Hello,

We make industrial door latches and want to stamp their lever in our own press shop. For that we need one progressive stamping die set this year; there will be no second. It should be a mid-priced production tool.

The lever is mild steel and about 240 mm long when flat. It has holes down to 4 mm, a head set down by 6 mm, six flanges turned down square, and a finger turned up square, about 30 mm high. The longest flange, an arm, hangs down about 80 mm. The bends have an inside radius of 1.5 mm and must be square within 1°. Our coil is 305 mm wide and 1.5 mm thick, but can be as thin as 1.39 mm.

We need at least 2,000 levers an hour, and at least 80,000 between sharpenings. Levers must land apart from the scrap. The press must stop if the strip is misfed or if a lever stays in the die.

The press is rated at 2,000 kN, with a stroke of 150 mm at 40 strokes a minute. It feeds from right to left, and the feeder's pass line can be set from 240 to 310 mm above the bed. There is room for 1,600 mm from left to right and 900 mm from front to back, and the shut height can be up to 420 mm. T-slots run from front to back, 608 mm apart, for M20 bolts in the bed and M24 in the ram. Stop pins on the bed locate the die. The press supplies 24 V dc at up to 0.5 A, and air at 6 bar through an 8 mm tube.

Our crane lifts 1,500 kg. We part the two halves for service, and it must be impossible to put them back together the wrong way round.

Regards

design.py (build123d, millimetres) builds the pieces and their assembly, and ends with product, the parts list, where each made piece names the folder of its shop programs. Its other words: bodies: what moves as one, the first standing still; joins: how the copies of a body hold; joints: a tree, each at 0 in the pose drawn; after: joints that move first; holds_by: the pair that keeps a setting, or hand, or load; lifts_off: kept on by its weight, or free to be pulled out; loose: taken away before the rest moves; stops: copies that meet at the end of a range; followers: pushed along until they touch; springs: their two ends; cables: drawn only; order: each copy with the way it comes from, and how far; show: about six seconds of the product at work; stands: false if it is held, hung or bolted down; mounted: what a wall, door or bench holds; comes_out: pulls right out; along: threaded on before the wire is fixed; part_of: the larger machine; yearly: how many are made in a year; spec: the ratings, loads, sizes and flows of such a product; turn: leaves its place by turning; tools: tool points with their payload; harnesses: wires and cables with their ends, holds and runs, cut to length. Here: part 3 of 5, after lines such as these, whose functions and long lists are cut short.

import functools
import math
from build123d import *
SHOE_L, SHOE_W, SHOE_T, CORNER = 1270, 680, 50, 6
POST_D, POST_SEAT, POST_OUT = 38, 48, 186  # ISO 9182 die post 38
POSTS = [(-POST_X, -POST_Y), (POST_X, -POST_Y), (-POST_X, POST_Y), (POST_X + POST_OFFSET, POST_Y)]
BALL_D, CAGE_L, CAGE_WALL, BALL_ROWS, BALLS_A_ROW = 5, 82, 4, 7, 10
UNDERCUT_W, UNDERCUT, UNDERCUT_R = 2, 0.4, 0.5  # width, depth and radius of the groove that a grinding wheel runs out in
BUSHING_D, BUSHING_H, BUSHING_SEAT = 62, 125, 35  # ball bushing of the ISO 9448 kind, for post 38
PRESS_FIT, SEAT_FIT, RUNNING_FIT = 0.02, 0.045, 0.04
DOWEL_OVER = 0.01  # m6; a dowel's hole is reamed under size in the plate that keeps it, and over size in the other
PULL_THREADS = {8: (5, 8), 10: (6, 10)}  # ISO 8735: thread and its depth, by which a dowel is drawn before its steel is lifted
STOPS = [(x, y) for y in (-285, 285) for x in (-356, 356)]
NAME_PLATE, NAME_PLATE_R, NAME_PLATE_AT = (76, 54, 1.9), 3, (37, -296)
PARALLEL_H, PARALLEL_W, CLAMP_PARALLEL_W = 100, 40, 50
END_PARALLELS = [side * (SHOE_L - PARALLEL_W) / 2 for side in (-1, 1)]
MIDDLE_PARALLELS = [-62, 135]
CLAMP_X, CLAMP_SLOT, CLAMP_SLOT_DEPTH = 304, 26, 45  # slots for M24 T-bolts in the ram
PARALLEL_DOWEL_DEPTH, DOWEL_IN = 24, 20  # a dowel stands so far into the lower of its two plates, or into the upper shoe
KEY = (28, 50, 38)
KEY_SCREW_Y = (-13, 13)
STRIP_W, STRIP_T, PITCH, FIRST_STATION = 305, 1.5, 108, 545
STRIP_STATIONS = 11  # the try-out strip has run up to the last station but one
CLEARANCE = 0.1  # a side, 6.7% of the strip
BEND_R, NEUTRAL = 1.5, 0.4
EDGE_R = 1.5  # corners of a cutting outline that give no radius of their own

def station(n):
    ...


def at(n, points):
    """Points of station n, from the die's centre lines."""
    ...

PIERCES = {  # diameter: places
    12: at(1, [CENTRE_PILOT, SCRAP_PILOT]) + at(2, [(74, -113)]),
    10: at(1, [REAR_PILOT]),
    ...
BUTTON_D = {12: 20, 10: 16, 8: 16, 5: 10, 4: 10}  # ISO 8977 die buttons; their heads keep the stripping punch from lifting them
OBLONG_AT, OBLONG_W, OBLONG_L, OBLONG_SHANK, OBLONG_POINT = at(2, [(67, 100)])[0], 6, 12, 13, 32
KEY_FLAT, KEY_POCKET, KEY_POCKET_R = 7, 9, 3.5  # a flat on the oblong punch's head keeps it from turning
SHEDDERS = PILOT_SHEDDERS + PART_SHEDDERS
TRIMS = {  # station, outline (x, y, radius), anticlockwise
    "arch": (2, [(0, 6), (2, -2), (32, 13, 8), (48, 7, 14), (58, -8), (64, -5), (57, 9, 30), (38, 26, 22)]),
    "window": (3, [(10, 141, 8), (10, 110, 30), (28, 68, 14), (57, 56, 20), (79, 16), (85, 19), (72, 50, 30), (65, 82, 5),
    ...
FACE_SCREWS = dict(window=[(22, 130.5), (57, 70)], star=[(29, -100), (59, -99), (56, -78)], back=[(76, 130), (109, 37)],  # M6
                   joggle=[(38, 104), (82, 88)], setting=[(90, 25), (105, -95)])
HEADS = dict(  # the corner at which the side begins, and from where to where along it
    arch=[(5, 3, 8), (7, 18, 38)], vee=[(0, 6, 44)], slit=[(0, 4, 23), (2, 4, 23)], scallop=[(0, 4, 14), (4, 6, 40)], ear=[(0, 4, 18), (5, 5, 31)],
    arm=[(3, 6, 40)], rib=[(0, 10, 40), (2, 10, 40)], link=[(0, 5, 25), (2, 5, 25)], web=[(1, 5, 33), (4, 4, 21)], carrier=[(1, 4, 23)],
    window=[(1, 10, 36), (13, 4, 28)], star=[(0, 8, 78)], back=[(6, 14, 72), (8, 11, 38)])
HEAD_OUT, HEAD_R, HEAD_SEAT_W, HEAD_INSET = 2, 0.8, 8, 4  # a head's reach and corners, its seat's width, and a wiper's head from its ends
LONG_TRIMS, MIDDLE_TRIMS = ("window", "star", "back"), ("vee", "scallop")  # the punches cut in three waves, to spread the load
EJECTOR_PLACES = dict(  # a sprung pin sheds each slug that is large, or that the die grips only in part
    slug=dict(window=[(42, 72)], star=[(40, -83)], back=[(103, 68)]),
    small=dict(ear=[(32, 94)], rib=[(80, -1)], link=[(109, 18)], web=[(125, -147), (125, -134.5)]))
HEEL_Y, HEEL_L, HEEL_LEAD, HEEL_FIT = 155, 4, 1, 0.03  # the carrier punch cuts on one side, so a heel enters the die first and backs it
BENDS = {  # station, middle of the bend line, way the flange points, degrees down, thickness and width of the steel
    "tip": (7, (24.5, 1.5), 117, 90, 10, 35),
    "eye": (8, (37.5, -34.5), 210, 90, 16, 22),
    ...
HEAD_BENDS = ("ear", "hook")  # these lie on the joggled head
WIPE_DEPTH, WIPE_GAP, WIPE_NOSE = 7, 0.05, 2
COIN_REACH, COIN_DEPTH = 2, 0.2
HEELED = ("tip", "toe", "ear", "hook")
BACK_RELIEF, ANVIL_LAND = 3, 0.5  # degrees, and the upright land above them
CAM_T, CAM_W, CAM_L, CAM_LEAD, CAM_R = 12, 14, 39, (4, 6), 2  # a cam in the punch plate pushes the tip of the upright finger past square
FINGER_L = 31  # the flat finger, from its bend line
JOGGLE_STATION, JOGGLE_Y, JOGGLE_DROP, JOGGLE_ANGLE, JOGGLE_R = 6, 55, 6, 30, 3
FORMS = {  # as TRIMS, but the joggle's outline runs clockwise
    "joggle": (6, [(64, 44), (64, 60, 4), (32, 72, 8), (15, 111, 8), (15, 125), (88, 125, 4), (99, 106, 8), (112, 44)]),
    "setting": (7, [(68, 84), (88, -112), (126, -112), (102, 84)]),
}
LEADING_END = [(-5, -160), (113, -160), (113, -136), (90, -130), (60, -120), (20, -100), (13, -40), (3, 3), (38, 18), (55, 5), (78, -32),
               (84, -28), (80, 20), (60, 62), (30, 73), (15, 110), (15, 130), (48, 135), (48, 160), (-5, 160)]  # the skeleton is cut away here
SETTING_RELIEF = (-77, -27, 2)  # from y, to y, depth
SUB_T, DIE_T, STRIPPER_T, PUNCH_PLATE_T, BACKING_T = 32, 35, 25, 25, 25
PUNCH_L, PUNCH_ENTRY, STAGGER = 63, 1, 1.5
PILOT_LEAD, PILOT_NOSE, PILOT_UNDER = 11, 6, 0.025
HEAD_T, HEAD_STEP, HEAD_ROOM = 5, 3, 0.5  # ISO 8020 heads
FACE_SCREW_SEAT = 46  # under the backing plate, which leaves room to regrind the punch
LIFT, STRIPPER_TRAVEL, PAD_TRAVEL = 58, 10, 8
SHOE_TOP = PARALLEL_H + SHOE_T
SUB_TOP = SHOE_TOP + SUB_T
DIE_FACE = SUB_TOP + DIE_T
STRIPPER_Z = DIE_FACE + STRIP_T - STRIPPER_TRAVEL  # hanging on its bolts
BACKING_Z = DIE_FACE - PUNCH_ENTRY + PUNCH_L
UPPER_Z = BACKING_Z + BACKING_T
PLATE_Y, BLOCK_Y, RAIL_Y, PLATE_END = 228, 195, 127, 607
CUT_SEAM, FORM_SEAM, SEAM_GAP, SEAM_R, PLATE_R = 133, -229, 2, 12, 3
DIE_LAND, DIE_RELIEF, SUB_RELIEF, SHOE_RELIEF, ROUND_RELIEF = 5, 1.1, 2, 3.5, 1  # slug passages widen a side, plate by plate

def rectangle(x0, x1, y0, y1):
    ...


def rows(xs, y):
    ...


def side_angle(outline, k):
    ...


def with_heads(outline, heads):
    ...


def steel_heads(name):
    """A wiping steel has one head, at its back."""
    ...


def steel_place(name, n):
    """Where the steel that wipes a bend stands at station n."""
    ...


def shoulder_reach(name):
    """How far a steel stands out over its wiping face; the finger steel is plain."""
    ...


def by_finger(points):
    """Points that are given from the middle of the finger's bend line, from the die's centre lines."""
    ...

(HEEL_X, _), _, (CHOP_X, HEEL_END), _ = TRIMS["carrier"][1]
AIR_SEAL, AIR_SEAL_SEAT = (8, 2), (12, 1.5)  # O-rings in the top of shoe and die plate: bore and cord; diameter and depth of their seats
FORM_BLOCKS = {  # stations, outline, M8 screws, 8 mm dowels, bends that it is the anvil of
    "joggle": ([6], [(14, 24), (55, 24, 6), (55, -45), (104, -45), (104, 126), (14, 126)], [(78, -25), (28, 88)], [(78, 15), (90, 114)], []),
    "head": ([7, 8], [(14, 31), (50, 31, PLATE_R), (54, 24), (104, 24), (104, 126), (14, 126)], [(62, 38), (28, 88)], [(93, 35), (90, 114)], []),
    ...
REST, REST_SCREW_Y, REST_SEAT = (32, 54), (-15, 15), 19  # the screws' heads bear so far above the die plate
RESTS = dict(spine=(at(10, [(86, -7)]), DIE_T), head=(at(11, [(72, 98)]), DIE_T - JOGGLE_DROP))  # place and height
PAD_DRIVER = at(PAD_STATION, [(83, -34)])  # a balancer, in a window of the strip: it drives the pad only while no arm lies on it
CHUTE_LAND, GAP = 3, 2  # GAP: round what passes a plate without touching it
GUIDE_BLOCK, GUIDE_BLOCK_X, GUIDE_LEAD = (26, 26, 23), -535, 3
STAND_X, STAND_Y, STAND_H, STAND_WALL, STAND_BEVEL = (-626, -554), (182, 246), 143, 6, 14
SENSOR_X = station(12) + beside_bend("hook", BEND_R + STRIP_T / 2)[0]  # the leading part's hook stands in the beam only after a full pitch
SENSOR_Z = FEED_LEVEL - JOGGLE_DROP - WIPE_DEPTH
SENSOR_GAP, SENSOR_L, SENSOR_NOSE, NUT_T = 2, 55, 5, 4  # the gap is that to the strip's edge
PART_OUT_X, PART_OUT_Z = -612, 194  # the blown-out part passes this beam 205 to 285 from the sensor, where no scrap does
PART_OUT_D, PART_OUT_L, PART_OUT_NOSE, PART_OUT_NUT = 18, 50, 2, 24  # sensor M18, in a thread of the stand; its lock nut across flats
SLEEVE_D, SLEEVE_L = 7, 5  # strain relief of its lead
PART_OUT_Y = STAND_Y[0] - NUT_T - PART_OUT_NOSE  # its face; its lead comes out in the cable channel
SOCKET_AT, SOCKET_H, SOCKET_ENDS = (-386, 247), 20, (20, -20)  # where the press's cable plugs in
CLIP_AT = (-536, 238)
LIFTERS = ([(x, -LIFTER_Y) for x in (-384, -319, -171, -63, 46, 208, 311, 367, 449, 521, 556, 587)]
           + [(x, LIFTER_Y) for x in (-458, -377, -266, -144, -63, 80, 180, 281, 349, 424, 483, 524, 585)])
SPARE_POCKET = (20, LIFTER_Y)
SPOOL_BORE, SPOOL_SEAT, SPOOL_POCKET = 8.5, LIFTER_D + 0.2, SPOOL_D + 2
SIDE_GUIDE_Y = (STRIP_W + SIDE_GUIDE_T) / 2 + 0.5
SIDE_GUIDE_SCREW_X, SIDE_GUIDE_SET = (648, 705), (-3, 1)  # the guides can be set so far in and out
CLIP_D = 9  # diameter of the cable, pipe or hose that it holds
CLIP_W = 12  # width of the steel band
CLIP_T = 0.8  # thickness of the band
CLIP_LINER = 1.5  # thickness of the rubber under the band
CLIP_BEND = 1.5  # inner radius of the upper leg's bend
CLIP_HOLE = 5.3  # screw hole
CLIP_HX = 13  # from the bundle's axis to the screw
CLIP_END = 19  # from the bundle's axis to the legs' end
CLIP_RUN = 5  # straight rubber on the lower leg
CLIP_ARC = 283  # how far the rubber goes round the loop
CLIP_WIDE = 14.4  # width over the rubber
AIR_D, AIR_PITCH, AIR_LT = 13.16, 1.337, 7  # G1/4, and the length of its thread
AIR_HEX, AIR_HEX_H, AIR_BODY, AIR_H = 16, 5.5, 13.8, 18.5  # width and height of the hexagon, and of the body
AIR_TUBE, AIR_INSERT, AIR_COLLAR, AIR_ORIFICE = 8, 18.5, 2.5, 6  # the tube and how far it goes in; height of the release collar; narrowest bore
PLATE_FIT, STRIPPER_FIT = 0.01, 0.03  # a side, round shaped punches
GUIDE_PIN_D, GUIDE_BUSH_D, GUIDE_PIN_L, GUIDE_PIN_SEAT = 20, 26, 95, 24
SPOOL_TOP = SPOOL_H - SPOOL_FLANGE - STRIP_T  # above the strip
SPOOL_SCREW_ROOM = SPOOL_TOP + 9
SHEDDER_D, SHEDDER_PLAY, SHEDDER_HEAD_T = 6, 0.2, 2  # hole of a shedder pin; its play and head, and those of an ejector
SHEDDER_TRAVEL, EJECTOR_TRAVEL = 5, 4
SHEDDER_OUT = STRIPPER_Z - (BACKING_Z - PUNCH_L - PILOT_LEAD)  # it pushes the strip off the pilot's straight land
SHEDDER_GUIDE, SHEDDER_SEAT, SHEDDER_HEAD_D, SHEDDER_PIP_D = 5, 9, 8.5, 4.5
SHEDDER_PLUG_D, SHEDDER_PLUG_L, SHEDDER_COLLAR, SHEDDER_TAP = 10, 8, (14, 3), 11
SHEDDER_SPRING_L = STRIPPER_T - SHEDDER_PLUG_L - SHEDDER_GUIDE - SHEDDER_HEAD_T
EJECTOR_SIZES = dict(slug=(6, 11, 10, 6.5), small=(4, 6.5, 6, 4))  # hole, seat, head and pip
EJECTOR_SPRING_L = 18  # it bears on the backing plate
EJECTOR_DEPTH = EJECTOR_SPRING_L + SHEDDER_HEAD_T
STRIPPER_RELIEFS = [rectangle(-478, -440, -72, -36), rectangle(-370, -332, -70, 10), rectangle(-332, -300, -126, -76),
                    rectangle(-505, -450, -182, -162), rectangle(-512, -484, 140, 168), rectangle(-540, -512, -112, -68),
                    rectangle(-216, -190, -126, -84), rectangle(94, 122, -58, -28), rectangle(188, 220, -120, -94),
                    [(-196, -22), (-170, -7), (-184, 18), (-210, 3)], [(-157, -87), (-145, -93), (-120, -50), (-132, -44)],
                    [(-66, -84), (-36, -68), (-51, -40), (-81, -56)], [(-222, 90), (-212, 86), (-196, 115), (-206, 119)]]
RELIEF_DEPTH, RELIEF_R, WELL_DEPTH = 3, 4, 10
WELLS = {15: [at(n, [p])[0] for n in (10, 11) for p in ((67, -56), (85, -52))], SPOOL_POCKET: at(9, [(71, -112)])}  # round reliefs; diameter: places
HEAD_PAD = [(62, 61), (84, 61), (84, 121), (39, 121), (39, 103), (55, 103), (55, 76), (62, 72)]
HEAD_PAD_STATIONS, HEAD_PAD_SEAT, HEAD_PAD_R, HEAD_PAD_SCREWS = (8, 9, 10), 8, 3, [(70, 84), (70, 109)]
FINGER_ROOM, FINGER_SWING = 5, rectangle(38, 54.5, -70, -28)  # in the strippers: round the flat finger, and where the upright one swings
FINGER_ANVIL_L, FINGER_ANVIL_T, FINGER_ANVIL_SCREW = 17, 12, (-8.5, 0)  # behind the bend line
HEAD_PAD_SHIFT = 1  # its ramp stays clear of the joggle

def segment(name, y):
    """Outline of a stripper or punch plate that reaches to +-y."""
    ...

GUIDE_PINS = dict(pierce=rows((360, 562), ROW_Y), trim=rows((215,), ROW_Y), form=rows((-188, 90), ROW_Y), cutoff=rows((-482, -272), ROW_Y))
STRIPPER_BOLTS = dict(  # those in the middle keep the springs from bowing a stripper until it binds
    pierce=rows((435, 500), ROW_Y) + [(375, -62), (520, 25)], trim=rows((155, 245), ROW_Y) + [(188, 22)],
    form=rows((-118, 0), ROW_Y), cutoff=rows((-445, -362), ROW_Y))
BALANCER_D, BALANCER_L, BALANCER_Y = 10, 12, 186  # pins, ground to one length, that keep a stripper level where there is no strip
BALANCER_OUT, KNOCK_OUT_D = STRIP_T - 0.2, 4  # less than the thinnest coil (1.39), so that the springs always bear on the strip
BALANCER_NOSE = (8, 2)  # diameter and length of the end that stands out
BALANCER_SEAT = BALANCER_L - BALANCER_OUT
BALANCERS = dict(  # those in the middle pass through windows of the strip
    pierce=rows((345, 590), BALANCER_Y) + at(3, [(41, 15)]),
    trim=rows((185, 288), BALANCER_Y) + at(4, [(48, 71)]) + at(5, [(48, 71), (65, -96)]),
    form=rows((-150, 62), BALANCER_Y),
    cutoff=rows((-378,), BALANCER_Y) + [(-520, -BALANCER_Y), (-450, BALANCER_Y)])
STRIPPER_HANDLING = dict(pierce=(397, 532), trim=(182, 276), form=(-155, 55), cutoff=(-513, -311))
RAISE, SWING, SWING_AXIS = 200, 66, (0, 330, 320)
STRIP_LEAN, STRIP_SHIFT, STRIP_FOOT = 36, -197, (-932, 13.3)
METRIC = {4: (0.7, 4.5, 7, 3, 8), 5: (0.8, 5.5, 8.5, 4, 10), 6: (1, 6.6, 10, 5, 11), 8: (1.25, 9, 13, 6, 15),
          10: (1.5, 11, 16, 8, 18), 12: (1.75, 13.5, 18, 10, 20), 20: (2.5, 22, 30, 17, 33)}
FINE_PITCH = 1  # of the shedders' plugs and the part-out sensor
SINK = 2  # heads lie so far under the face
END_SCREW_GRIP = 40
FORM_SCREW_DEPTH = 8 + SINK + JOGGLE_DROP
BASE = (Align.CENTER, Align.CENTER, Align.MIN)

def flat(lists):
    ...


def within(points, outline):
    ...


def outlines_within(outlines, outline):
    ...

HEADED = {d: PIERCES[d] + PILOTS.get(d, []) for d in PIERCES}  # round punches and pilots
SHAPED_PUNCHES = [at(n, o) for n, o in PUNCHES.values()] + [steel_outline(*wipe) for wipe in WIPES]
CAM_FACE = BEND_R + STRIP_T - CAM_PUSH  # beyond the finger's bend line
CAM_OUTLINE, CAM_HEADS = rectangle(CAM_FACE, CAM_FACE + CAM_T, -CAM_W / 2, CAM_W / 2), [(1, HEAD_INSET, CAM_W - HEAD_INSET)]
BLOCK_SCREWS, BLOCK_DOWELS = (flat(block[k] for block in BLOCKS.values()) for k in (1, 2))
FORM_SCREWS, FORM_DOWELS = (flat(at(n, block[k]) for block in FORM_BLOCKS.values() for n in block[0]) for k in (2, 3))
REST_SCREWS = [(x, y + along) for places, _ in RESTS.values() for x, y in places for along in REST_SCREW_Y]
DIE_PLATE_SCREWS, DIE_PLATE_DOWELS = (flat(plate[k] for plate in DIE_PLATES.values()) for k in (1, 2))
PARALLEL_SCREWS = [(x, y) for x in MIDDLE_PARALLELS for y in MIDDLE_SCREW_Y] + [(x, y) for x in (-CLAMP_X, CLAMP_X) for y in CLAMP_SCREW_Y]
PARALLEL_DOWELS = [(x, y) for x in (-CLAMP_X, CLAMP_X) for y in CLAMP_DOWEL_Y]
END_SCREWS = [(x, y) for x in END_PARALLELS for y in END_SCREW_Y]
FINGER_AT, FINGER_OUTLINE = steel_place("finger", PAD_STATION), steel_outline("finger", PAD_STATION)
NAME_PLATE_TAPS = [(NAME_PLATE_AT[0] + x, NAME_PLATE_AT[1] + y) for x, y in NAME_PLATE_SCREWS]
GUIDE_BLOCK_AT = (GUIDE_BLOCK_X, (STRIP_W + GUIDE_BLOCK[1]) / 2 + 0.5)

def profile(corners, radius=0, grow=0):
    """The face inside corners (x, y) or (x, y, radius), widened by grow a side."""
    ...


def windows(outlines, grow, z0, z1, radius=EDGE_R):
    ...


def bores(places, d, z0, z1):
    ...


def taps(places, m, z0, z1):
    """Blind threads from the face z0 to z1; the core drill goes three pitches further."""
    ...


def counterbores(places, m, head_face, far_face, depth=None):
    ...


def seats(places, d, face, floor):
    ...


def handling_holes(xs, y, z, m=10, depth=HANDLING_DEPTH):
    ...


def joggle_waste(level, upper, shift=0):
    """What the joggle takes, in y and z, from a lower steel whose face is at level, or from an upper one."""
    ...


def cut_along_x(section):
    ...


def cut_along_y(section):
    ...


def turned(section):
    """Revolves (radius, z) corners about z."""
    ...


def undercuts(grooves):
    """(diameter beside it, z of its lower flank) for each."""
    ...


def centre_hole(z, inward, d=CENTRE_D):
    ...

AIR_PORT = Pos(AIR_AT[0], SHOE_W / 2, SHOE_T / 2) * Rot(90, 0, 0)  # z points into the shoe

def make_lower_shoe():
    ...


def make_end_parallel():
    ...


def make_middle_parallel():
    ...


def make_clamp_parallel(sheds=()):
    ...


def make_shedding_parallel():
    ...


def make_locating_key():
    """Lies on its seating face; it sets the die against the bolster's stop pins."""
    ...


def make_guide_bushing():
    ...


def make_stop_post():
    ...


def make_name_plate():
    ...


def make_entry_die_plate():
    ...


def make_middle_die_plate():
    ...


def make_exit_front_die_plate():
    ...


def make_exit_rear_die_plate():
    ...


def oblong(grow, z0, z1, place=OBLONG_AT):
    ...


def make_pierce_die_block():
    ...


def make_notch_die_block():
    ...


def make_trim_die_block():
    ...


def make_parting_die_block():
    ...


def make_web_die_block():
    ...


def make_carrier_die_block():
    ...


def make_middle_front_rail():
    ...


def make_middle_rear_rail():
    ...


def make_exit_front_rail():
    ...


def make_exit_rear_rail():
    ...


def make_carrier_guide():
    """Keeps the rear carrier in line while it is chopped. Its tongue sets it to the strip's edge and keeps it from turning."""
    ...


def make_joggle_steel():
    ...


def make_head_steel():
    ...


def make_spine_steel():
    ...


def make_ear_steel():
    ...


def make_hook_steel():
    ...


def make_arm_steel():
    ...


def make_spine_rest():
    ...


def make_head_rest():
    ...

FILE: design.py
def stripper(name):
    outline = segment(name, PLATE_Y)
    pockets, shedders = within(LIFTERS + [SPARE_POCKET], outline), within(SHEDDERS, outline)
    balancers = BALANCERS[name] + within(PAD_DRIVER, outline)
    with BuildPart() as plate:
        extrude(profile(outline, PLATE_R), STRIPPER_T)
        handling_holes(STRIPPER_HANDLING[name], PLATE_Y, STRIPPER_T / 2)
        bores(GUIDE_PINS[name], GUIDE_BUSH_D, 0, STRIPPER_T)
        bores(STRIPPER_BOLTS[name], 12, 0, STRIPPER_T)
        bores(balancers, BALANCER_D, 0, BALANCER_SEAT)
        bores(balancers, KNOCK_OUT_D, 0, STRIPPER_T)
        bores(pockets, SPOOL_POCKET, 0, SPOOL_TOP)  # its floor pushes the lifter down, so that the groove doesn't bend the strip
        bores(pockets, METRIC[8][4], 0, SPOOL_SCREW_ROOM)
        bores(shedders, SHEDDER_D, 0, SHEDDER_GUIDE)
        bores(shedders, SHEDDER_SEAT, SHEDDER_GUIDE, STRIPPER_T)
        bores(shedders, SHEDDER_PLUG_D, STRIPPER_T - SHEDDER_TAP, STRIPPER_T)
        for d, places in HEADED.items():
            bores(within(places, outline), d + 2 * STRIPPER_FIT, 0, STRIPPER_T)
        windows(outlines_within(STRIPPER_RELIEFS, outline), 0, 0, RELIEF_DEPTH, RELIEF_R)
        for d, places in WELLS.items():
            bores(within(places, outline), d, 0, WELL_DEPTH)
        windows(outlines_within([at(n, HEAD_PAD) for n in HEAD_PAD_STATIONS], outline), PLATE_FIT, 0, HEAD_PAD_SEAT, HEAD_PAD_R)
        counterbores(within(flat(at(n, HEAD_PAD_SCREWS) for n in HEAD_PAD_STATIONS), outline), 5, STRIPPER_T, 0)
        windows(outlines_within(SHAPED_PUNCHES, outline), STRIPPER_FIT, 0, STRIPPER_T)
    return plate.part


def make_pierce_stripper():
    with BuildPart() as plate:
        add(stripper("pierce"))
        oblong(STRIPPER_FIT, 0, STRIPPER_T)
    return plate.part


def make_trim_stripper():
    return stripper("trim")


def finger_window():
    """The whole flat finger lies under it, and swings up into it."""
    half = BENDS["finger"][5] / 2
    return by_finger(rectangle(0, FINGER_L + FINGER_ROOM, -half - FINGER_ROOM, half + GAP))


def finger_anvil_outline(front=BEND_R):
    half = BENDS["finger"][5] / 2
    return [(-FINGER_ANVIL_L, -half, PLATE_R), (front, -half), (front, half), (-FINGER_ANVIL_L, half, PLATE_R)]


def finger_anvil_seat():
    """It opens into the window."""
    return by_finger(finger_anvil_outline(FINGER_ROOM))


def finger_anvil_relief():
    """What its back relief takes, in (x, z)."""
    foot, top = BEND_R + ANVIL_LAND, FINGER_ANVIL_T + 1
    return [(BEND_R, foot), (BEND_R + 1, foot), (BEND_R + 1, top), (BEND_R - (top - foot) * math.tan(math.radians(BACK_RELIEF)), top)]


def make_finger_anvil():
    """Lies flush in the form stripper; the finger is wiped up round its edge."""
    with BuildPart() as steel:
        extrude(profile(finger_anvil_outline()), FINGER_ANVIL_T)
        fillet(steel.edges().sort_by_distance((BEND_R, 0, 0))[0], BEND_R)
        cut_along_y(finger_anvil_relief())
        bores([FINGER_ANVIL_SCREW], METRIC[5][1], 0, FINGER_ANVIL_T)
        seats([FINGER_ANVIL_SCREW], METRIC[5][4], 0, 5 + SINK)
    return steel.part


def make_form_stripper():
    with BuildPart() as plate:
        add(stripper("form"))
        windows([finger_window()], 0, 0, STRIPPER_T)
        windows([finger_anvil_seat()], PLATE_FIT, 0, FINGER_ANVIL_T, PLATE_R)
        bores(by_finger([FINGER_ANVIL_SCREW]), 5, 0, STRIPPER_T)
    return plate.part


def cutoff_windows():
    """The upright finger swings in the first; the second passes over the carrier guide."""
    (x, y), (w, d, _) = GUIDE_BLOCK_AT, GUIDE_BLOCK
    return [at(BENDS["arm"][0], FINGER_SWING), rectangle(x - w / 2 - 3 * GAP, x + w / 2 + GAP, y - d / 2 - GAP, y + d / 2 + GAP)]


def make_cutoff_stripper():
    with BuildPart() as plate:
        add(stripper("cutoff"))
        windows(cutoff_windows(), 0, 0, STRIPPER_T, PLATE_R)
    return plate.part


def make_head_pad():
    """Stands out of the stripper and holds the joggled head down."""
    height = JOGGLE_DROP + HEAD_PAD_SEAT
    with BuildPart() as pad:
        extrude(profile(HEAD_PAD, HEAD_PAD_R), height)
        cut_along_x(joggle_waste(JOGGLE_DROP, upper=True, shift=HEAD_PAD_SHIFT))
        bores(HEAD_PAD_SCREWS, 5, 0, height)
    return pad.part


def balancer_section():
    """z = 0 is the end that bears in the stripper."""
    r, nose, step = (BALANCER_D + PRESS_FIT) / 2, BALANCER_NOSE[0] / 2, BALANCER_L - BALANCER_NOSE[1]
    return [(0, 0), (r - 0.4, 0), (r, 1.5), (r, step - r + nose), (nose, step), (nose, BALANCER_L - 0.3), (nose - 0.3, BALANCER_L), (0, BALANCER_L)]


def make_balancer():
    with BuildPart() as pin:
        turned(balancer_section())
    return pin.part


def guide_pin_section():
    r, seat, head = (GUIDE_PIN_D - RUNNING_FIT) / 2, (GUIDE_PIN_D + PRESS_FIT) / 2, (GUIDE_PIN_D + HEAD_STEP) / 2
    neck, under = GUIDE_PIN_L - BACKING_T, GUIDE_PIN_L - HEAD_T
    return [(0, 0), (r - 0.8, 0), (r, 2), (r, neck), (seat, neck), (seat, under), (head, under), (head, GUIDE_PIN_L), (0, GUIDE_PIN_L)]


GUIDE_PIN_UNDERCUTS = [(GUIDE_PIN_D, GUIDE_PIN_L - BACKING_T - UNDERCUT_W / 2), (GUIDE_PIN_D, GUIDE_PIN_L - HEAD_T - UNDERCUT_W)]


def make_stripper_guide_pin():
    with BuildPart() as pin:
        turned(guide_pin_section())
        undercuts(GUIDE_PIN_UNDERCUTS)
        centre_hole(0, 1)
        centre_hole(GUIDE_PIN_L, -1)
    return pin.part


# ---------------------------------------------------------------- punches and pilots: z = 0 is the face that bears on the backing plate
def trim_length(name):
    return PUNCH_L + STAGGER * (name in LONG_TRIMS) + STAGGER / 2 * (name in MIDDLE_TRIMS) + HEEL_L * (name == "carrier")


def under_head(length):
    """What is cut from under a head, in (out from the side, z), with an undercut at the root."""
    far, groove = 2 * HEAD_OUT, -HEAD_T - UNDERCUT_W
    return [(far, -HEAD_T), (-UNDERCUT, -HEAD_T, UNDERCUT_R), (-UNDERCUT, groove + UNDERCUT, UNDERCUT_R), (0, groove), (0, -length - 1), (far, -length - 1)]


def headed_prism(outline, heads, length):
    extrude(profile(with_heads(outline, heads), EDGE_R), -length)
    for k, *_ in heads:
        across = Plane(Pos(*outline[k][:2]) * Rot(0, 0, side_angle(outline, k) - 90) * Rot(90, 0, 0))
        extrude(across * profile(under_head(length)), 2 * PITCH, both=True, mode=Mode.SUBTRACT)


def face_screw_holes(name, length):
    bores(FACE_SCREWS.get(name), METRIC[6][1], -length, 0)
    seats(FACE_SCREWS.get(name), METRIC[6][4], -length, -FACE_SCREW_SEAT)


def ejector_holes(name):
    """Places, hole and seat for each kind of ejector in a punch."""
    return [(punches[name], *EJECTOR_SIZES[kind][:2]) for kind, punches in EJECTOR_PLACES.items() if name in punches]


def trim_punch(name):
    length = trim_length(name)
    with BuildPart() as punch:
        headed_prism(TRIMS[name][1], HEADS.get(name, []), length)
        face_screw_holes(name, length)
        for places, hole, seat in ejector_holes(name):
            bores(places, hole, -length, 0)
            seats(places, seat, 0, -EJECTOR_DEPTH)
    return punch.part


def make_arch_punch():
    return trim_punch("arch")


def make_window_punch():
    return trim_punch("window")


def make_vee_punch():
    return trim_punch("vee")


def make_slit_punch():
    return trim_punch("slit")


def make_scallop_punch():
    return trim_punch("scallop")


def make_star_punch():
    return trim_punch("star")


def make_ear_punch():
    return trim_punch("ear")


def make_back_punch():
    return trim_punch("back")


def make_arm_punch():
    return trim_punch("arm")


def make_rib_punch():
    return trim_punch("rib")


def make_link_punch():
    return trim_punch("link")


def make_web_punch():
    return trim_punch("web")


def heel_waste():
    """What is cut away beside the heel, in (y, z), and for its lead, in (x, z)."""
    end = -trim_length("carrier") - 1
    return ([(0, -PUNCH_L), (HEEL_Y, -PUNCH_L, HEEL_LEAD), (HEEL_Y, end), (0, end)],
            [(HEEL_X - 1, end), (HEEL_X + HEEL_LEAD + 1, end), (HEEL_X - 1, end + HEEL_LEAD + 2)])


def make_carrier_punch():
    step, lead = heel_waste()
    with BuildPart() as punch:
        add(trim_punch("carrier"))
        cut_along_x(step)
        extrude(Plane.XZ * profile(lead), -PLATE_Y, mode=Mode.SUBTRACT)
    return punch.part


FORM_FACE = DIE_FACE + STRIP_T - BACKING_Z
FORM_L = JOGGLE_DROP - FORM_FACE


def form_punch(name):
    with BuildPart() as punch:
        extrude(profile(FORMS[name][1], EDGE_R), -FORM_L)
        cut_along_x(joggle_waste(FORM_FACE, upper=True))
        face_screw_holes(name, FORM_L)
    return punch.part


def make_joggle_punch():
    return form_punch("joggle")


def setting_relief():
    y0, y1, depth = SETTING_RELIEF
    return [(y0 - 2 * depth, FORM_FACE - depth), (y1 + 2 * depth, FORM_FACE - depth), (y1, FORM_FACE + depth), (y0, FORM_FACE + depth)]


def make_setting_punch():
    with BuildPart() as punch:
        add(form_punch("setting"))
        cut_along_x(setting_relief())
    return punch.part


def wipe_length(name):
    if BENDS[name][3] < 0:  # it stands in the lower die and wipes upward
        return SUB_T + DIE_T + PAD_TRAVEL
    return BACKING_Z - DIE_FACE + WIPE_DEPTH + JOGGLE_DROP * (name in HEAD_BENDS)

def wipe_section(name):
    thick, wide = BENDS[name][4:]
    return rectangle(-thick / 2 - shoulder_reach(name), thick / 2, -wide / 2, wide / 2)


def corner_waste(x, z, radius, way):
    """What a radius takes from the lower corner of a steel that lies that way along x from it, in (x, z)."""
    far = radius + 1
    return [(x, z, radius), (x + way * far, z), (x + way * far, z - far), (x - way * far, z - far), (x - way * far, z + far), (x, z + far)]


def nose_waste(name):
    return corner_waste(-BENDS[name][4] / 2, -wipe_length(name), WIPE_NOSE, 1)


def shoulder_waste(name):
    """What lies before a wiper's nose and land, under its coining shoulder, in (x, z)."""
    land, end, out = -BENDS[name][4] / 2, -wipe_length(name), COIN_REACH + 1
    centre = end + WIPE_DEPTH - BEND_R  # of the bend, in the shut die
    root = centre + (BEND_R + STRIP_T - COIN_DEPTH) * math.sqrt(2) - (BEND_R + STRIP_T + WIPE_GAP)
    return [*nose_waste(name)[:4], (land - out, root + out), (land, root, UNDERCUT_R)]


def wipe_wastes(name):
    """Before the wiping face, and for the radius that leads a wiper's back onto its heel."""
    lead = corner_waste(BENDS[name][4] / 2, -wipe_length(name), HEEL_LEAD, -1)
    return [shoulder_waste(name) if shoulder_reach(name) else nose_waste(name)] + [lead] * (name in HEELED)


def wipe_steel(name):
    """Its -x face wipes the flange."""
    with BuildPart() as steel:
        headed_prism(wipe_section(name), steel_heads(name), wipe_length(name))
        for waste in wipe_wastes(name):
            cut_along_y(waste)
    return steel.part


def make_tip_wiper():
    return wipe_steel("tip")


def make_eye_wiper():
    return wipe_steel("eye")


def make_toe_wiper():
    return wipe_steel("toe")


def make_ear_wiper():
    return wipe_steel("ear")


def make_arm_wiper():
    return wipe_steel("arm")


def make_hook_wiper():
    return wipe_steel("hook")


def make_finger_steel():
    return wipe_steel("finger")


def cam_waste():
    """What the finger cam's lead takes, in (x, z)."""
    back, rise = CAM_LEAD
    x, z = CAM_FACE, -CAM_L
    return [(x, z + rise, CAM_R), (x + back, z, CAM_R), (x + CAM_T / 2, z), (x + CAM_T / 2, z - 1), (x - 1, z - 1), (x - 1, z + 2 * rise), (x, z + 2 * rise)]


def make_finger_cam():
    """Stands clear while the finger swings up, and enters its window in the last of the stroke. Origin over the bend line."""
    with BuildPart() as cam:
        headed_prism(CAM_OUTLINE, CAM_HEADS, CAM_L)
        cut_along_y(cam_waste())
    return cam.part


def pilot_section(d):
    """From the flat of the nose round to where the nose begins."""
    r, head, full = (d - PILOT_UNDER) / 2, (d + HEAD_STEP) / 2, PUNCH_L + PILOT_LEAD
    return [(d / 5, -full - PILOT_NOSE), (0, -full - PILOT_NOSE), (0, 0), (head, 0), (head, -HEAD_T), (r, -HEAD_T), (r, -full)]


def pilot(d):
    """Bullet-nosed, and a little smaller than the punch that made its hole."""
    with BuildPart() as pin:
        with BuildSketch(Plane.XZ):
            with BuildLine():
                side = Polyline(*pilot_section(d))
                TangentArc(side @ 1, side @ 0, tangent=(0, -1))
            make_face()
        revolve(axis=Axis.Z)
        undercuts([(d, -HEAD_T - UNDERCUT_W)])
    return pin.part


def make_front_pilot():
    return pilot(8)


def make_rear_pilot():
    return pilot(10)


def make_centre_pilot():
    return pilot(12)


def sprung_pin_section(length, hole, head_d, pip_d, spring, travel):
    """z = 0 is the face under the head, whose chamfer clears the foot of its seat. The pip guides the spring and ends the travel."""
    r, head, pip, top = (hole - SHEDDER_PLAY) / 2, head_d / 2, pip_d / 2, SHEDDER_HEAD_T + spring - travel
    return [(0, -length), (r - 0.5, -length), (r, 0.5 - length), (r, 0), (head - 0.5, 0), (head, 0.5), (head, SHEDDER_HEAD_T),
            (pip, SHEDDER_HEAD_T, UNDERCUT_R), (pip, top - 0.5), (pip - 0.5, top), (0, top)]


def ejector_section(kind, punch_length):
    hole, _, head, pip = EJECTOR_SIZES[kind]
    return sprung_pin_section(punch_length - EJECTOR_DEPTH + SHEDDER_OUT, hole, head, pip, EJECTOR_SPRING_L, EJECTOR_TRAVEL)


SHEDDER_PIN = sprung_pin_section(SHEDDER_GUIDE + SHEDDER_OUT, SHEDDER_D, SHEDDER_HEAD_D, SHEDDER_PIP_D, SHEDDER_SPRING_L, SHEDDER_TRAVEL)
EJECTOR_PIN, SMALL_EJECTOR_PIN = ejector_section("slug", PUNCH_L + STAGGER), ejector_section("small", PUNCH_L)


def sprung_pin(section):
    shank, _ = section[2]
    with BuildPart() as pin:
        turned(section)
        undercuts([(2 * shank, -UNDERCUT_W)])
    return pin.part


def make_shedder_pin():
    return sprung_pin(SHEDDER_PIN)


def make_slug_ejector():
    return sprung_pin(EJECTOR_PIN)


def make_small_ejector():
    return sprung_pin(SMALL_EJECTOR_PIN)


# ---------------------------------------------------------------- bought parts
def socket(key, z, depth):
    with BuildSketch(Plane.XY.offset(z), mode=Mode.PRIVATE) as hexagon:
        RegularPolygon(key / 2, 6, major_radius=False)
    extrude(hexagon.sketch, -depth, mode=Mode.SUBTRACT)


def make_cap_screw(m, length):
    head = METRIC[m][2] / 2
    with BuildPart() as screw:
        turned([(0, -length), (m / 2 - 0.6, -length), (m / 2, 0.6 - length), (m / 2, 0), (head, 0), (head, 0.9 * m), (head - 0.1 * m, m), (0, m)])
        socket(METRIC[m][3], m, 0.55 * m)
    return screw.part


def make_countersunk_screw(m, length, key):
    with BuildPart() as screw:
        turned([(0, -length), (m / 2 - 0.6, -length), (m / 2, 0.6 - length), (m / 2, -0.62 * m), (1.12 * m, 0), (0, 0)])
        socket(key, 0, 0.44 * m)
    return screw.part


def make_button_screw(m, length, key):
    with BuildPart() as screw:
        turned([(0, -length), (m / 2, -length), (m / 2, 0), (0.95 * m, 0), (0.95 * m, 0.55 * m, 0.48 * m), (0, 0.55 * m)])
        socket(key, 0.55 * m, 0.33 * m)
    return screw.part


def make_shedder_plug():
    r, neck, end, (collar, high) = SHEDDER_PLUG_D / 2, SHEDDER_PLUG_D / 2 - 0.8 * FINE_PITCH, -SHEDDER_PLUG_L, SHEDDER_COLLAR
    with BuildPart() as plug:
        turned([(0, end), (r - 0.7, end), (r, end + 0.7), (r, -1.5 * FINE_PITCH), (neck, -1.5 * FINE_PITCH), (neck, 0), (collar / 2, 0),
                (collar / 2, high - 0.5), (collar / 2 - 0.5, high), (0, high)])
        socket(5, high, 5)
    return plug.part


def make_shoulder_screw(d, length, m, thread, head, high, key):
    neck = m / 2 - 0.7 * METRIC[m][0]
    with BuildPart() as screw:
        turned([(0, -thread), (m / 2 - 1, -thread), (m / 2, 1 - thread), (m / 2, -d / 4), (neck, -d / 4), (neck, 0), (d / 2 - 0.015, 0),
                (d / 2 - 0.015, length), (head / 2, length), (head / 2, length + high - 0.8), (head / 2 - 0.8, length + high), (0, length + high)])
        socket(key, length + high, 0.62 * high)
    return screw.part


def make_dowel(d, length):
    r = (d + DOWEL_OVER) / 2
    with BuildPart() as dowel:
        turned([(0, 0), (r - 0.5, 0), (r, 2), (r, length - 0.6), (r - 0.6, length), (0, length)])
    return dowel.part


def make_pull_dowel(d, length):
    m, depth = PULL_THREADS[d]
    with BuildPart() as dowel:
        add(make_dowel(d, length))
        taps([(0, 0)], m, length, length - depth)
    return dowel.part


def make_tube(outside, bore, length):
    """Plain bushes and washers."""
    with BuildPart() as tube:
        Cylinder(outside / 2, length, align=BASE)
        bores([(0, 0)], bore, 0, length)
    return tube.part


def make_ball_cage():
    circle, step = (POST_D + BALL_D) / 2, CAGE_L / (BALL_ROWS + 1)
    with BuildPart() as cage:
        Cylinder(circle + CAGE_WALL / 2, CAGE_L, align=BASE)
        bores([(0, 0)], 2 * circle - CAGE_WALL, 0, CAGE_L)
        # each row is turned on a little, so that no two balls share a track
        with Locations(*[Rot(0, 0, 9 + 3 * row + 360 * k / BALLS_A_ROW) * Pos(circle, 0, (row + 1) * step) * Rot(0, 90, 0)
                         for row in range(BALL_ROWS) for k in range(BALLS_A_ROW)]):
            Sphere(BALL_D / 2)
    return cage.part


def make_round_punch(d):
    # The shank is drawn at its nominal size; as sold it is m5, and is tapped into its wire-cut hole
    head = (d + HEAD_STEP) / 2
    with BuildPart() as punch:
        turned([(0, -PUNCH_L), (d / 2, -PUNCH_L), (d / 2, -HEAD_T), (head, -HEAD_T), (head, 0), (0, 0)])
    return punch.part


def make_oblong_punch():
    r, head = OBLONG_SHANK / 2, (OBLONG_SHANK + HEAD_STEP) / 2
    with BuildPart() as punch:
        turned([(0, OBLONG_POINT - PUNCH_L), (r, OBLONG_POINT - PUNCH_L), (r, -HEAD_T), (head, -HEAD_T), (head, 0), (0, 0)])
        with BuildSketch():
            SlotOverall(OBLONG_L, OBLONG_W, rotation=90)
        extrude(amount=-PUNCH_L)
        split(bisect_by=Plane.YZ.offset(KEY_FLAT), keep=Keep.BOTTOM)
    return punch.part


def make_die_button(d):
    r, head = (BUTTON_D[d] + PRESS_FIT) / 2, (BUTTON_D[d] + HEAD_STEP) / 2
    with BuildPart() as button:
        turned([(0, 0), (head, 0), (head, HEAD_T - 0.6), (head - 0.6, HEAD_T), (r, HEAD_T), (r, DIE_T), (0, DIE_T)])
        bores([(0, 0)], d + 2 * CLEARANCE, 0, DIE_T)
        bores([(0, 0)], d + 1, 0, DIE_T - DIE_LAND)
    return button.part


def male_end(z):
    """Cup and four pins of an M12 connector (IEC 61076-2-101) whose mouth lies at z and looks down."""
    with BuildSketch(Plane.XY.offset(z), mode=Mode.PRIVATE) as cup:
        Circle(8.2 / 2)
        with PolarLocations(2.5, 4, 45):
            Circle(0.5, mode=Mode.SUBTRACT)
    extrude(cup.sketch, 9, mode=Mode.SUBTRACT)
    bores([(0, 0)], 8.2, z, z + 1.5)


def make_sensor():
    """Its face lies on z = 0 and looks up; the M12 plug is at the far end."""
    with BuildPart() as barrel:
        turned([(0, 0), (5.3, 0), (5.3, -SENSOR_NOSE), (6, -SENSOR_NOSE), (6, -SENSOR_L), (0, -SENSOR_L)])
        male_end(-SENSOR_L)
    return barrel.part


def make_part_out_sensor():
    """Its face lies on z = 0 and looks up; its lead leaves the far end."""
    r, sleeve, back = PART_OUT_D / 2, SLEEVE_D / 2, -PART_OUT_L
    with BuildPart() as barrel:
        turned([(0, 0), (r - 0.7, 0), (r - 0.7, -PART_OUT_NOSE), (r, -PART_OUT_NOSE), (r, back + 1), (r - 1, back), (sleeve, back),
                (sleeve, back - SLEEVE_L), (0, back - SLEEVE_L)])
    return barrel.part


def make_sensor_nut(d=12, flats=17):
    with BuildPart() as nut:
        with BuildSketch():
            RegularPolygon(flats / 2, 6, major_radius=False)
            Circle(d / 2, mode=Mode.SUBTRACT)
        extrude(amount=NUT_T)
    return nut.part


def make_air_fitting():
    r, body = AIR_D / 2, AIR_BODY / 2
    with BuildPart() as fitting:
        turned([(0, -AIR_LT), (r - 0.8, -AIR_LT), (r, 0.8 - AIR_LT), (r, 0), (body, 0), (body, AIR_H - 0.6), (body - 0.6, AIR_H), (0, AIR_H)])
        with BuildSketch():
            RegularPolygon(AIR_HEX / 2, 6, major_radius=False)
        extrude(amount=AIR_HEX_H)
        bores([(0, 0)], AIR_ORIFICE, -AIR_LT, AIR_H)
        bores([(0, 0)], AIR_TUBE + 0.2, AIR_H + AIR_COLLAR - AIR_INSERT, AIR_H)
        bores([(0, 0)], AIR_TUBE + 2, AIR_H - 6, AIR_H)
    return fitting.part


def make_air_fitting_collar():
    bore, sleeve, rim = AIR_TUBE / 2 + 0.1, AIR_TUBE / 2 + 0.95, AIR_TUBE / 2 + 2
    with BuildPart() as collar:
        turned([(bore, AIR_H - 4.5), (sleeve, AIR_H - 4.5), (sleeve, AIR_H + 1.1), (rim, AIR_H + 1.1), (rim, AIR_H + AIR_COLLAR), (bore, AIR_H + AIR_COLLAR)])
    return collar.part


def make_air_seal():
    bore, cord = AIR_SEAL
    with BuildPart() as ring:
        Torus((bore + cord) / 2, cord / 2)
    return ring.part


def make_die_socket():
    """M12 bulkhead: the flange bears on z = 0, with the female end above it and the male end below."""
    female, male = SOCKET_ENDS
    with BuildPart() as body:
        turned([(0, female), (4, female), (4, female - 9), (6, female - 9), (6, female), (7.5, female), (7.5, 0), (6, 0), (6, male), (0, male)])
        with BuildSketch():
            RegularPolygon(17 / 2, 6, major_radius=False)
        extrude(amount=NUT_T)
        male_end(male)
    return body.part


def make_clip_band():
    r, b = CLIP_D / 2 + CLIP_LINER + CLIP_T / 2, CLIP_BEND + CLIP_T / 2  # to the middle of the band: the loop, the upper leg's bend
    zl, zu = r + CLIP_T / 2, 1.5 * CLIP_T + 0.2
    fall = math.asin((zl - zu - b) / (r + b))
    xb = (r + b) * math.cos(fall)
    deg = math.degrees(fall)
    with BuildPart() as band:
        with BuildLine(Plane.XZ) as path:
            Line((CLIP_END, CLIP_T / 2), (0, CLIP_T / 2))
            CenterArc((0, zl), r, -90, -270 - deg)
            CenterArc((xb, zu + b), b, 180 - deg, 90 + deg)
            Line((xb, zu), (CLIP_END, zu))
        with BuildSketch(Plane(origin=(CLIP_END, 0, CLIP_T / 2), x_dir=(0, 1, 0), z_dir=(-1, 0, 0))):
            Rectangle(CLIP_W, CLIP_T)
        sweep(path=path.line)
        with Locations((CLIP_HX, 0)):
            Cylinder(CLIP_HOLE / 2, 10, mode=Mode.SUBTRACT)
        fillet(band.edges().filter_by(Axis.Z).group_by(Axis.X)[-1], 0.4 * CLIP_W)  # the legs' rounded ends
    return band.part


def make_clip_liner():
    r = CLIP_D / 2 + CLIP_LINER  # the band's inside
    zl = r + CLIP_T
    with BuildPart() as liner:
        with BuildSketch(Plane.YZ) as channel:  # a channel that grips the band's edges
            with Locations((0, (CLIP_T + CLIP_LINER - 0.8) / 2)):
                Rectangle(CLIP_WIDE, CLIP_T + CLIP_LINER + 0.8)
            with Locations((0, CLIP_T / 2)):
                Rectangle(CLIP_W + 0.1, CLIP_T + 0.1, mode=Mode.SUBTRACT)
            with Locations((0, -0.5)):
                Rectangle(CLIP_W - 4, 1.2, mode=Mode.SUBTRACT)
        extrude(amount=CLIP_RUN)
        revolve(channel.sketch, axis=Axis((0, 0, zl), (0, 1, 0)), revolution_arc=CLIP_ARC)
        split(bisect_by=Plane.XY)  # the screw presses the lips flat on the face below
    return liner.part


# ---------------------------------------------------------------- the work: a try-out strip as the die leaves it, without its slugs
def flange(sheet, line):
    """What hangs on the sheet beyond a bend line, whose x points away from the bend."""
    beyond = sheet & line * Box(STRIP_W, 2 * STRIP_W, STRIP_W, align=(Align.MIN, Align.CENTER, Align.CENTER))
    return min(beyond.solids(), key=lambda solid: solid.distance_to(line.position))


def folded(sheet, line, degrees, radius=BEND_R, coined=False):
    """The sheet with that flange turned down (up, if negative)."""
    piece = flange(sheet, line)
    allowance = math.radians(abs(degrees)) * (radius + NEUTRAL * STRIP_T)
    axis = Axis((0, 0, -radius), (0, 1, 0)) if degrees > 0 else Axis((0, 0, radius + STRIP_T), (0, -1, 0))
    leg = Pos(-allowance, 0) * flange(line.inverse() * piece, Pos(allowance, 0))
    knee = Solid.revolve(leg.faces().sort_by(Axis.X)[0], abs(degrees), axis)
    if coined:
        knee = knee.split(Plane(axis.position, z_dir=(1, 0, 1)).offset(radius + STRIP_T - COIN_DEPTH), Keep.BOTTOM)
    return sheet - piece + [line * knee, line * leg.rotate(axis, abs(degrees))]


def flat_pitch(n):
    """One pitch of the strip, with all that has been cut from it when it lies at station n."""
    def holes(places, d):
        return [(x, y) for x, y in [(x - k * PITCH - station(n), y) for x, y in places for k in range(n + 1)] if -d / 2 < x < PITCH + d / 2]

    with BuildPart() as blank:
        extrude(profile(rectangle(0, PITCH, -STRIP_W / 2, STRIP_W / 2)), STRIP_T)
        for d, places in PIERCES.items():
            bores(holes(places, d), d, 0, STRIP_T)
        for place in holes([OBLONG_AT], OBLONG_W):
            oblong(0, 0, STRIP_T, place)
        for first, outline in TRIMS.values():
            if first <= STRIP_STATIONS:
                windows([[(x - k * PITCH, *rest) for x, *rest in outline] for k in (0, 1) if first <= n + k and max(outline)[0] > k * PITCH], 0, 0, STRIP_T)
    return blank.part


def make_strip():
    pitches = [flat_pitch(n) for n in range(JOGGLE_STATION)]
    joggle, slope = Pos(85, JOGGLE_Y) * Rot(0, 0, 90), math.radians(JOGGLE_ANGLE)
    ramp = (JOGGLE_DROP - (2 * JOGGLE_R + STRIP_T) * (1 - math.cos(slope))) / math.sin(slope) + slope * (JOGGLE_R + NEUTRAL * STRIP_T)
    sheet = folded(folded(pitches[-1], joggle * Pos(ramp, 0), -JOGGLE_ANGLE, JOGGLE_R), joggle, JOGGLE_ANGLE, JOGGLE_R)
    for n in range(JOGGLE_STATION, STRIP_STATIONS + 1):
        for name, (where, middle, way, degrees, *_) in BENDS.items():
            if where == n:
                sheet = folded(sheet, Pos(*middle, -JOGGLE_DROP * (name in HEAD_BENDS)) * Rot(0, 0, way), degrees, coined=degrees > 0)
        pitches.append(sheet)
    pitches[-1] -= [extrude(profile(outline), STRIP_T) for outline in (LEADING_END, TRIMS["rib"][1])]
    return Part() + [Pos(station(n), 0) * pitch for n, pitch in enumerate(pitches)]


# ---------------------------------------------------------------- places
UPPER = Pos(SWING_AXIS) * Rot(-SWING, 0, 0) * Pos(-Vector(SWING_AXIS)) * Pos(0, 0, RAISE)
STRIP = Pos(STRIP_SHIFT, *STRIP_FOOT) * Rot(STRIP_LEAN, 0, 0) * Pos(0, STRIP_W / 2, 0)
FLIP = Rot(180, 0, 0)
UPPER_TOP = UPPER_Z + SHOE_T
SHEDDER_Z, EJECTOR_Z = STRIPPER_Z + SHEDDER_GUIDE, BACKING_Z - EJECTOR_DEPTH
BALANCER_TOP = STRIPPER_Z + BALANCER_SEAT
KEY_PLACES = [Rot(0, 0, turn) * Pos(SHOE_L / 2, 0, KEY[2] / 2) * Rot(0, 90, 0) for turn in (180, 0)]
SENSOR = Pos(SENSOR_X, STRIP_W / 2 + SENSOR_GAP, SENSOR_Z) * Rot(90, 0, 0)
SENSOR_NUTS = [SENSOR * Pos(0, 0, SENSOR.position.Y - y) for y in (STAND_Y[0], STAND_Y[0] + STAND_WALL + NUT_T)]
PART_OUT_SENSOR = Pos(PART_OUT_X, PART_OUT_Y, PART_OUT_Z) * Rot(90, 0, 0)
AIR_FITTING = Pos(0, 0, PARALLEL_H) * AIR_PORT * FLIP
DIE_SOCKET = Pos(*SOCKET_AT, SHOE_TOP + SOCKET_H) * Rot(0, -90, 0)
FINGER_LINE = UPPER * Pos(*by_finger([(0, 0)])[0]) * Rot(0, 0, BENDS["finger"][2])
FINGER_ANVIL = FINGER_LINE * Pos(0, 0, STRIPPER_Z)
CLIP = Pos(*CLIP_AT, SHOE_TOP) * Rot(0, 0, 90)
CLIP_TOP = SHOE_TOP + 2 * CLIP_T + 0.2
SIDE_GUIDE_SCREWS = rows(SIDE_GUIDE_SCREW_X, SIDE_GUIDE_Y)
HEAD_PAD_PLACES = flat(at(n, HEAD_PAD_SCREWS) for n in HEAD_PAD_STATIONS)


def lower(piece, places, z, turn=Location()):
    return [Pos(x, y, z) * turn * piece for x, y in places]


def upper(piece, places, z, turn=Location()):
    return [UPPER * Pos(x, y, z) * turn * piece for x, y in places]


def punch_place(table, name):
    return UPPER * Pos(station(table[name][0]), 0, BACKING_Z)


def wiper_place(name):
    return UPPER * Pos(*steel_place(name, BENDS[name][0]), BACKING_Z) * Rot(0, 0, BENDS[name][2])


def datums(stations):
    return [(station(n), 0) for n in stations]


if __name__ == "__main__":
    assembly = Compound(children=[
        Pos(0, 0, PARALLEL_H) * make_lower_shoe(),  # Lower shoe-1
        *[Rot(0, 0, turn) * Pos(END_PARALLELS[1], 0, 0) * make_end_parallel() for turn in (180, 0)],  # End parallel
        *lower(make_middle_parallel(), [(x, 0) for x in MIDDLE_PARALLELS], 0),  # Middle parallel
        Pos(-CLAMP_X, 0, 0) * make_clamp_parallel(),  # Clamp parallel-1
        Pos(CLAMP_X, 0, 0) * make_shedding_parallel(),  # Shedding parallel-1
        *lower(make_cap_screw(12, 55), PARALLEL_SCREWS, SHOE_TOP - 12 - SINK),  # Parallel screw
        *lower(make_dowel(10, 40), PARALLEL_DOWELS, PARALLEL_H - DOWEL_IN),  # Parallel dowel
        *lower(make_cap_screw(12, 60), END_SCREWS, PARALLEL_H - END_SCREW_GRIP, FLIP),  # End parallel screw
        *[place * make_locating_key() for place in KEY_PLACES],  # Locating key
        *[place * Pos(0, y, KEY[0] - 10 - SINK) * make_cap_screw(10, 30) for place in KEY_PLACES for y in KEY_SCREW_Y],  # Key screw
        *lower(make_guide_bushing(), POSTS, SHOE_TOP - BUSHING_SEAT),  # Guide bushing
        *lower(make_stop_post(), STOPS, SHOE_TOP),  # Stop post
        *lower(make_cap_screw(12, 55), STOPS, PARALLEL_H + 12 + SINK, FLIP),  # Stop post screw
        Pos(*NAME_PLATE_AT, SHOE_TOP) * make_name_plate(),  # Name plate-1
        *lower(make_button_screw(4, 8, 2.5), NAME_PLATE_TAPS, SHOE_TOP + NAME_PLATE[2]),  # Name plate screw

        Pos(0, 0, SHOE_TOP) * make_entry_die_plate(),  # Entry die plate-1
        Pos(0, 0, SHOE_TOP) * make_middle_die_plate(),  # Middle die plate-1
        Pos(0, 0, SHOE_TOP) * make_exit_front_die_plate(),  # Exit front die plate-1
        Pos(0, 0, SHOE_TOP) * make_exit_rear_die_plate(),  # Exit rear die plate-1
        *lower(make_cap_screw(10, 40), DIE_PLATE_SCREWS, SUB_TOP - 10 - SINK),  # Die plate screw
        *lower(make_dowel(10, 40), DIE_PLATE_DOWELS, SHOE_TOP - DOWEL_IN),  # Die plate dowel
        Pos(0, 0, SUB_TOP) * make_pierce_die_block(),  # Pierce die block-1
        Pos(0, 0, SUB_TOP) * make_notch_die_block(),  # Notch die block-1
        Pos(0, 0, SUB_TOP) * make_trim_die_block(),  # Trim die block-1
        Pos(0, 0, SUB_TOP) * make_middle_front_rail(),  # Middle front rail-1
        Pos(0, 0, SUB_TOP) * make_middle_rear_rail(),  # Middle rear rail-1
        Pos(0, 0, SUB_TOP) * make_exit_front_rail(),  # Exit front rail-1
        Pos(0, 0, SUB_TOP) * make_exit_rear_rail(),  # Exit rear rail-1
        Pos(0, 0, SUB_TOP) * make_parting_die_block(),  # Parting die block-1
        Pos(0, 0, SUB_TOP) * make_web_die_block(),  # Web die block-1
        Pos(0, 0, SUB_TOP) * make_carrier_die_block(),  # Carrier die block-1
        *lower(make_cap_screw(10, 40), BLOCK_SCREWS, DIE_FACE - 10 - SINK),  # Die block screw
        *lower(make_pull_dowel(10, 40), BLOCK_DOWELS, SUB_TOP - DOWEL_IN),  # Die block dowel
        *lower(make_die_button(12), PIERCES[12], SUB_TOP),  # Die button 12
        *lower(make_die_button(10), PIERCES[10], SUB_TOP),  # Die button 10
        *lower(make_die_button(8), PIERCES[8], SUB_TOP),  # Die button 8
        *lower(make_die_button(5), PIERCES[5], SUB_TOP),  # Die button 5
        *lower(make_die_button(4), PIERCES[4], SUB_TOP),  # Die button 4
        Pos(*GUIDE_BLOCK_AT, DIE_FACE) * make_carrier_guide(),  # Carrier guide-1
        Pos(*GUIDE_BLOCK_AT, DIE_FACE + GUIDE_BLOCK[2] - 8 - SINK) * make_cap_screw(8, 60),  # Carrier guide screw-1
        *lower(make_joggle_steel(), datums(FORM_BLOCKS["joggle"][0]), SUB_TOP),  # Joggle steel
        *lower(make_head_steel(), datums(FORM_BLOCKS["head"][0]), SUB_TOP),  # Head steel
        *lower(make_spine_steel(), datums(FORM_BLOCKS["spine"][0]), SUB_TOP),  # Spine steel
        *lower(make_ear_steel(), datums(FORM_BLOCKS["ear"][0]), SUB_TOP),  # Ear steel
        *lower(make_hook_steel(), datums(FORM_BLOCKS["hook"][0]), SUB_TOP),  # Hook steel
        *lower(make_arm_steel(), datums(FORM_BLOCKS["arm"][0]), SUB_TOP),  # Arm steel
        *lower(make_cap_screw(8, 35), FORM_SCREWS, DIE_FACE - FORM_SCREW_DEPTH),  # Form steel screw
        *lower(make_pull_dowel(8, 40), FORM_DOWELS, SUB_TOP - DOWEL_IN),  # Form steel dowel
        *lower(make_spine_rest(), RESTS["spine"][0], SUB_TOP),  # Spine rest
        *lower(make_head_rest(), RESTS["head"][0], SUB_TOP),  # Head rest
        *lower(make_cap_screw(8, 35), REST_SCREWS, SUB_TOP + REST_SEAT),  # Rest screw
        Pos(*FINGER_AT, SHOE_TOP) * Rot(0, 0, BENDS["finger"][2]) * FLIP * make_finger_steel(),  # Finger steel-1
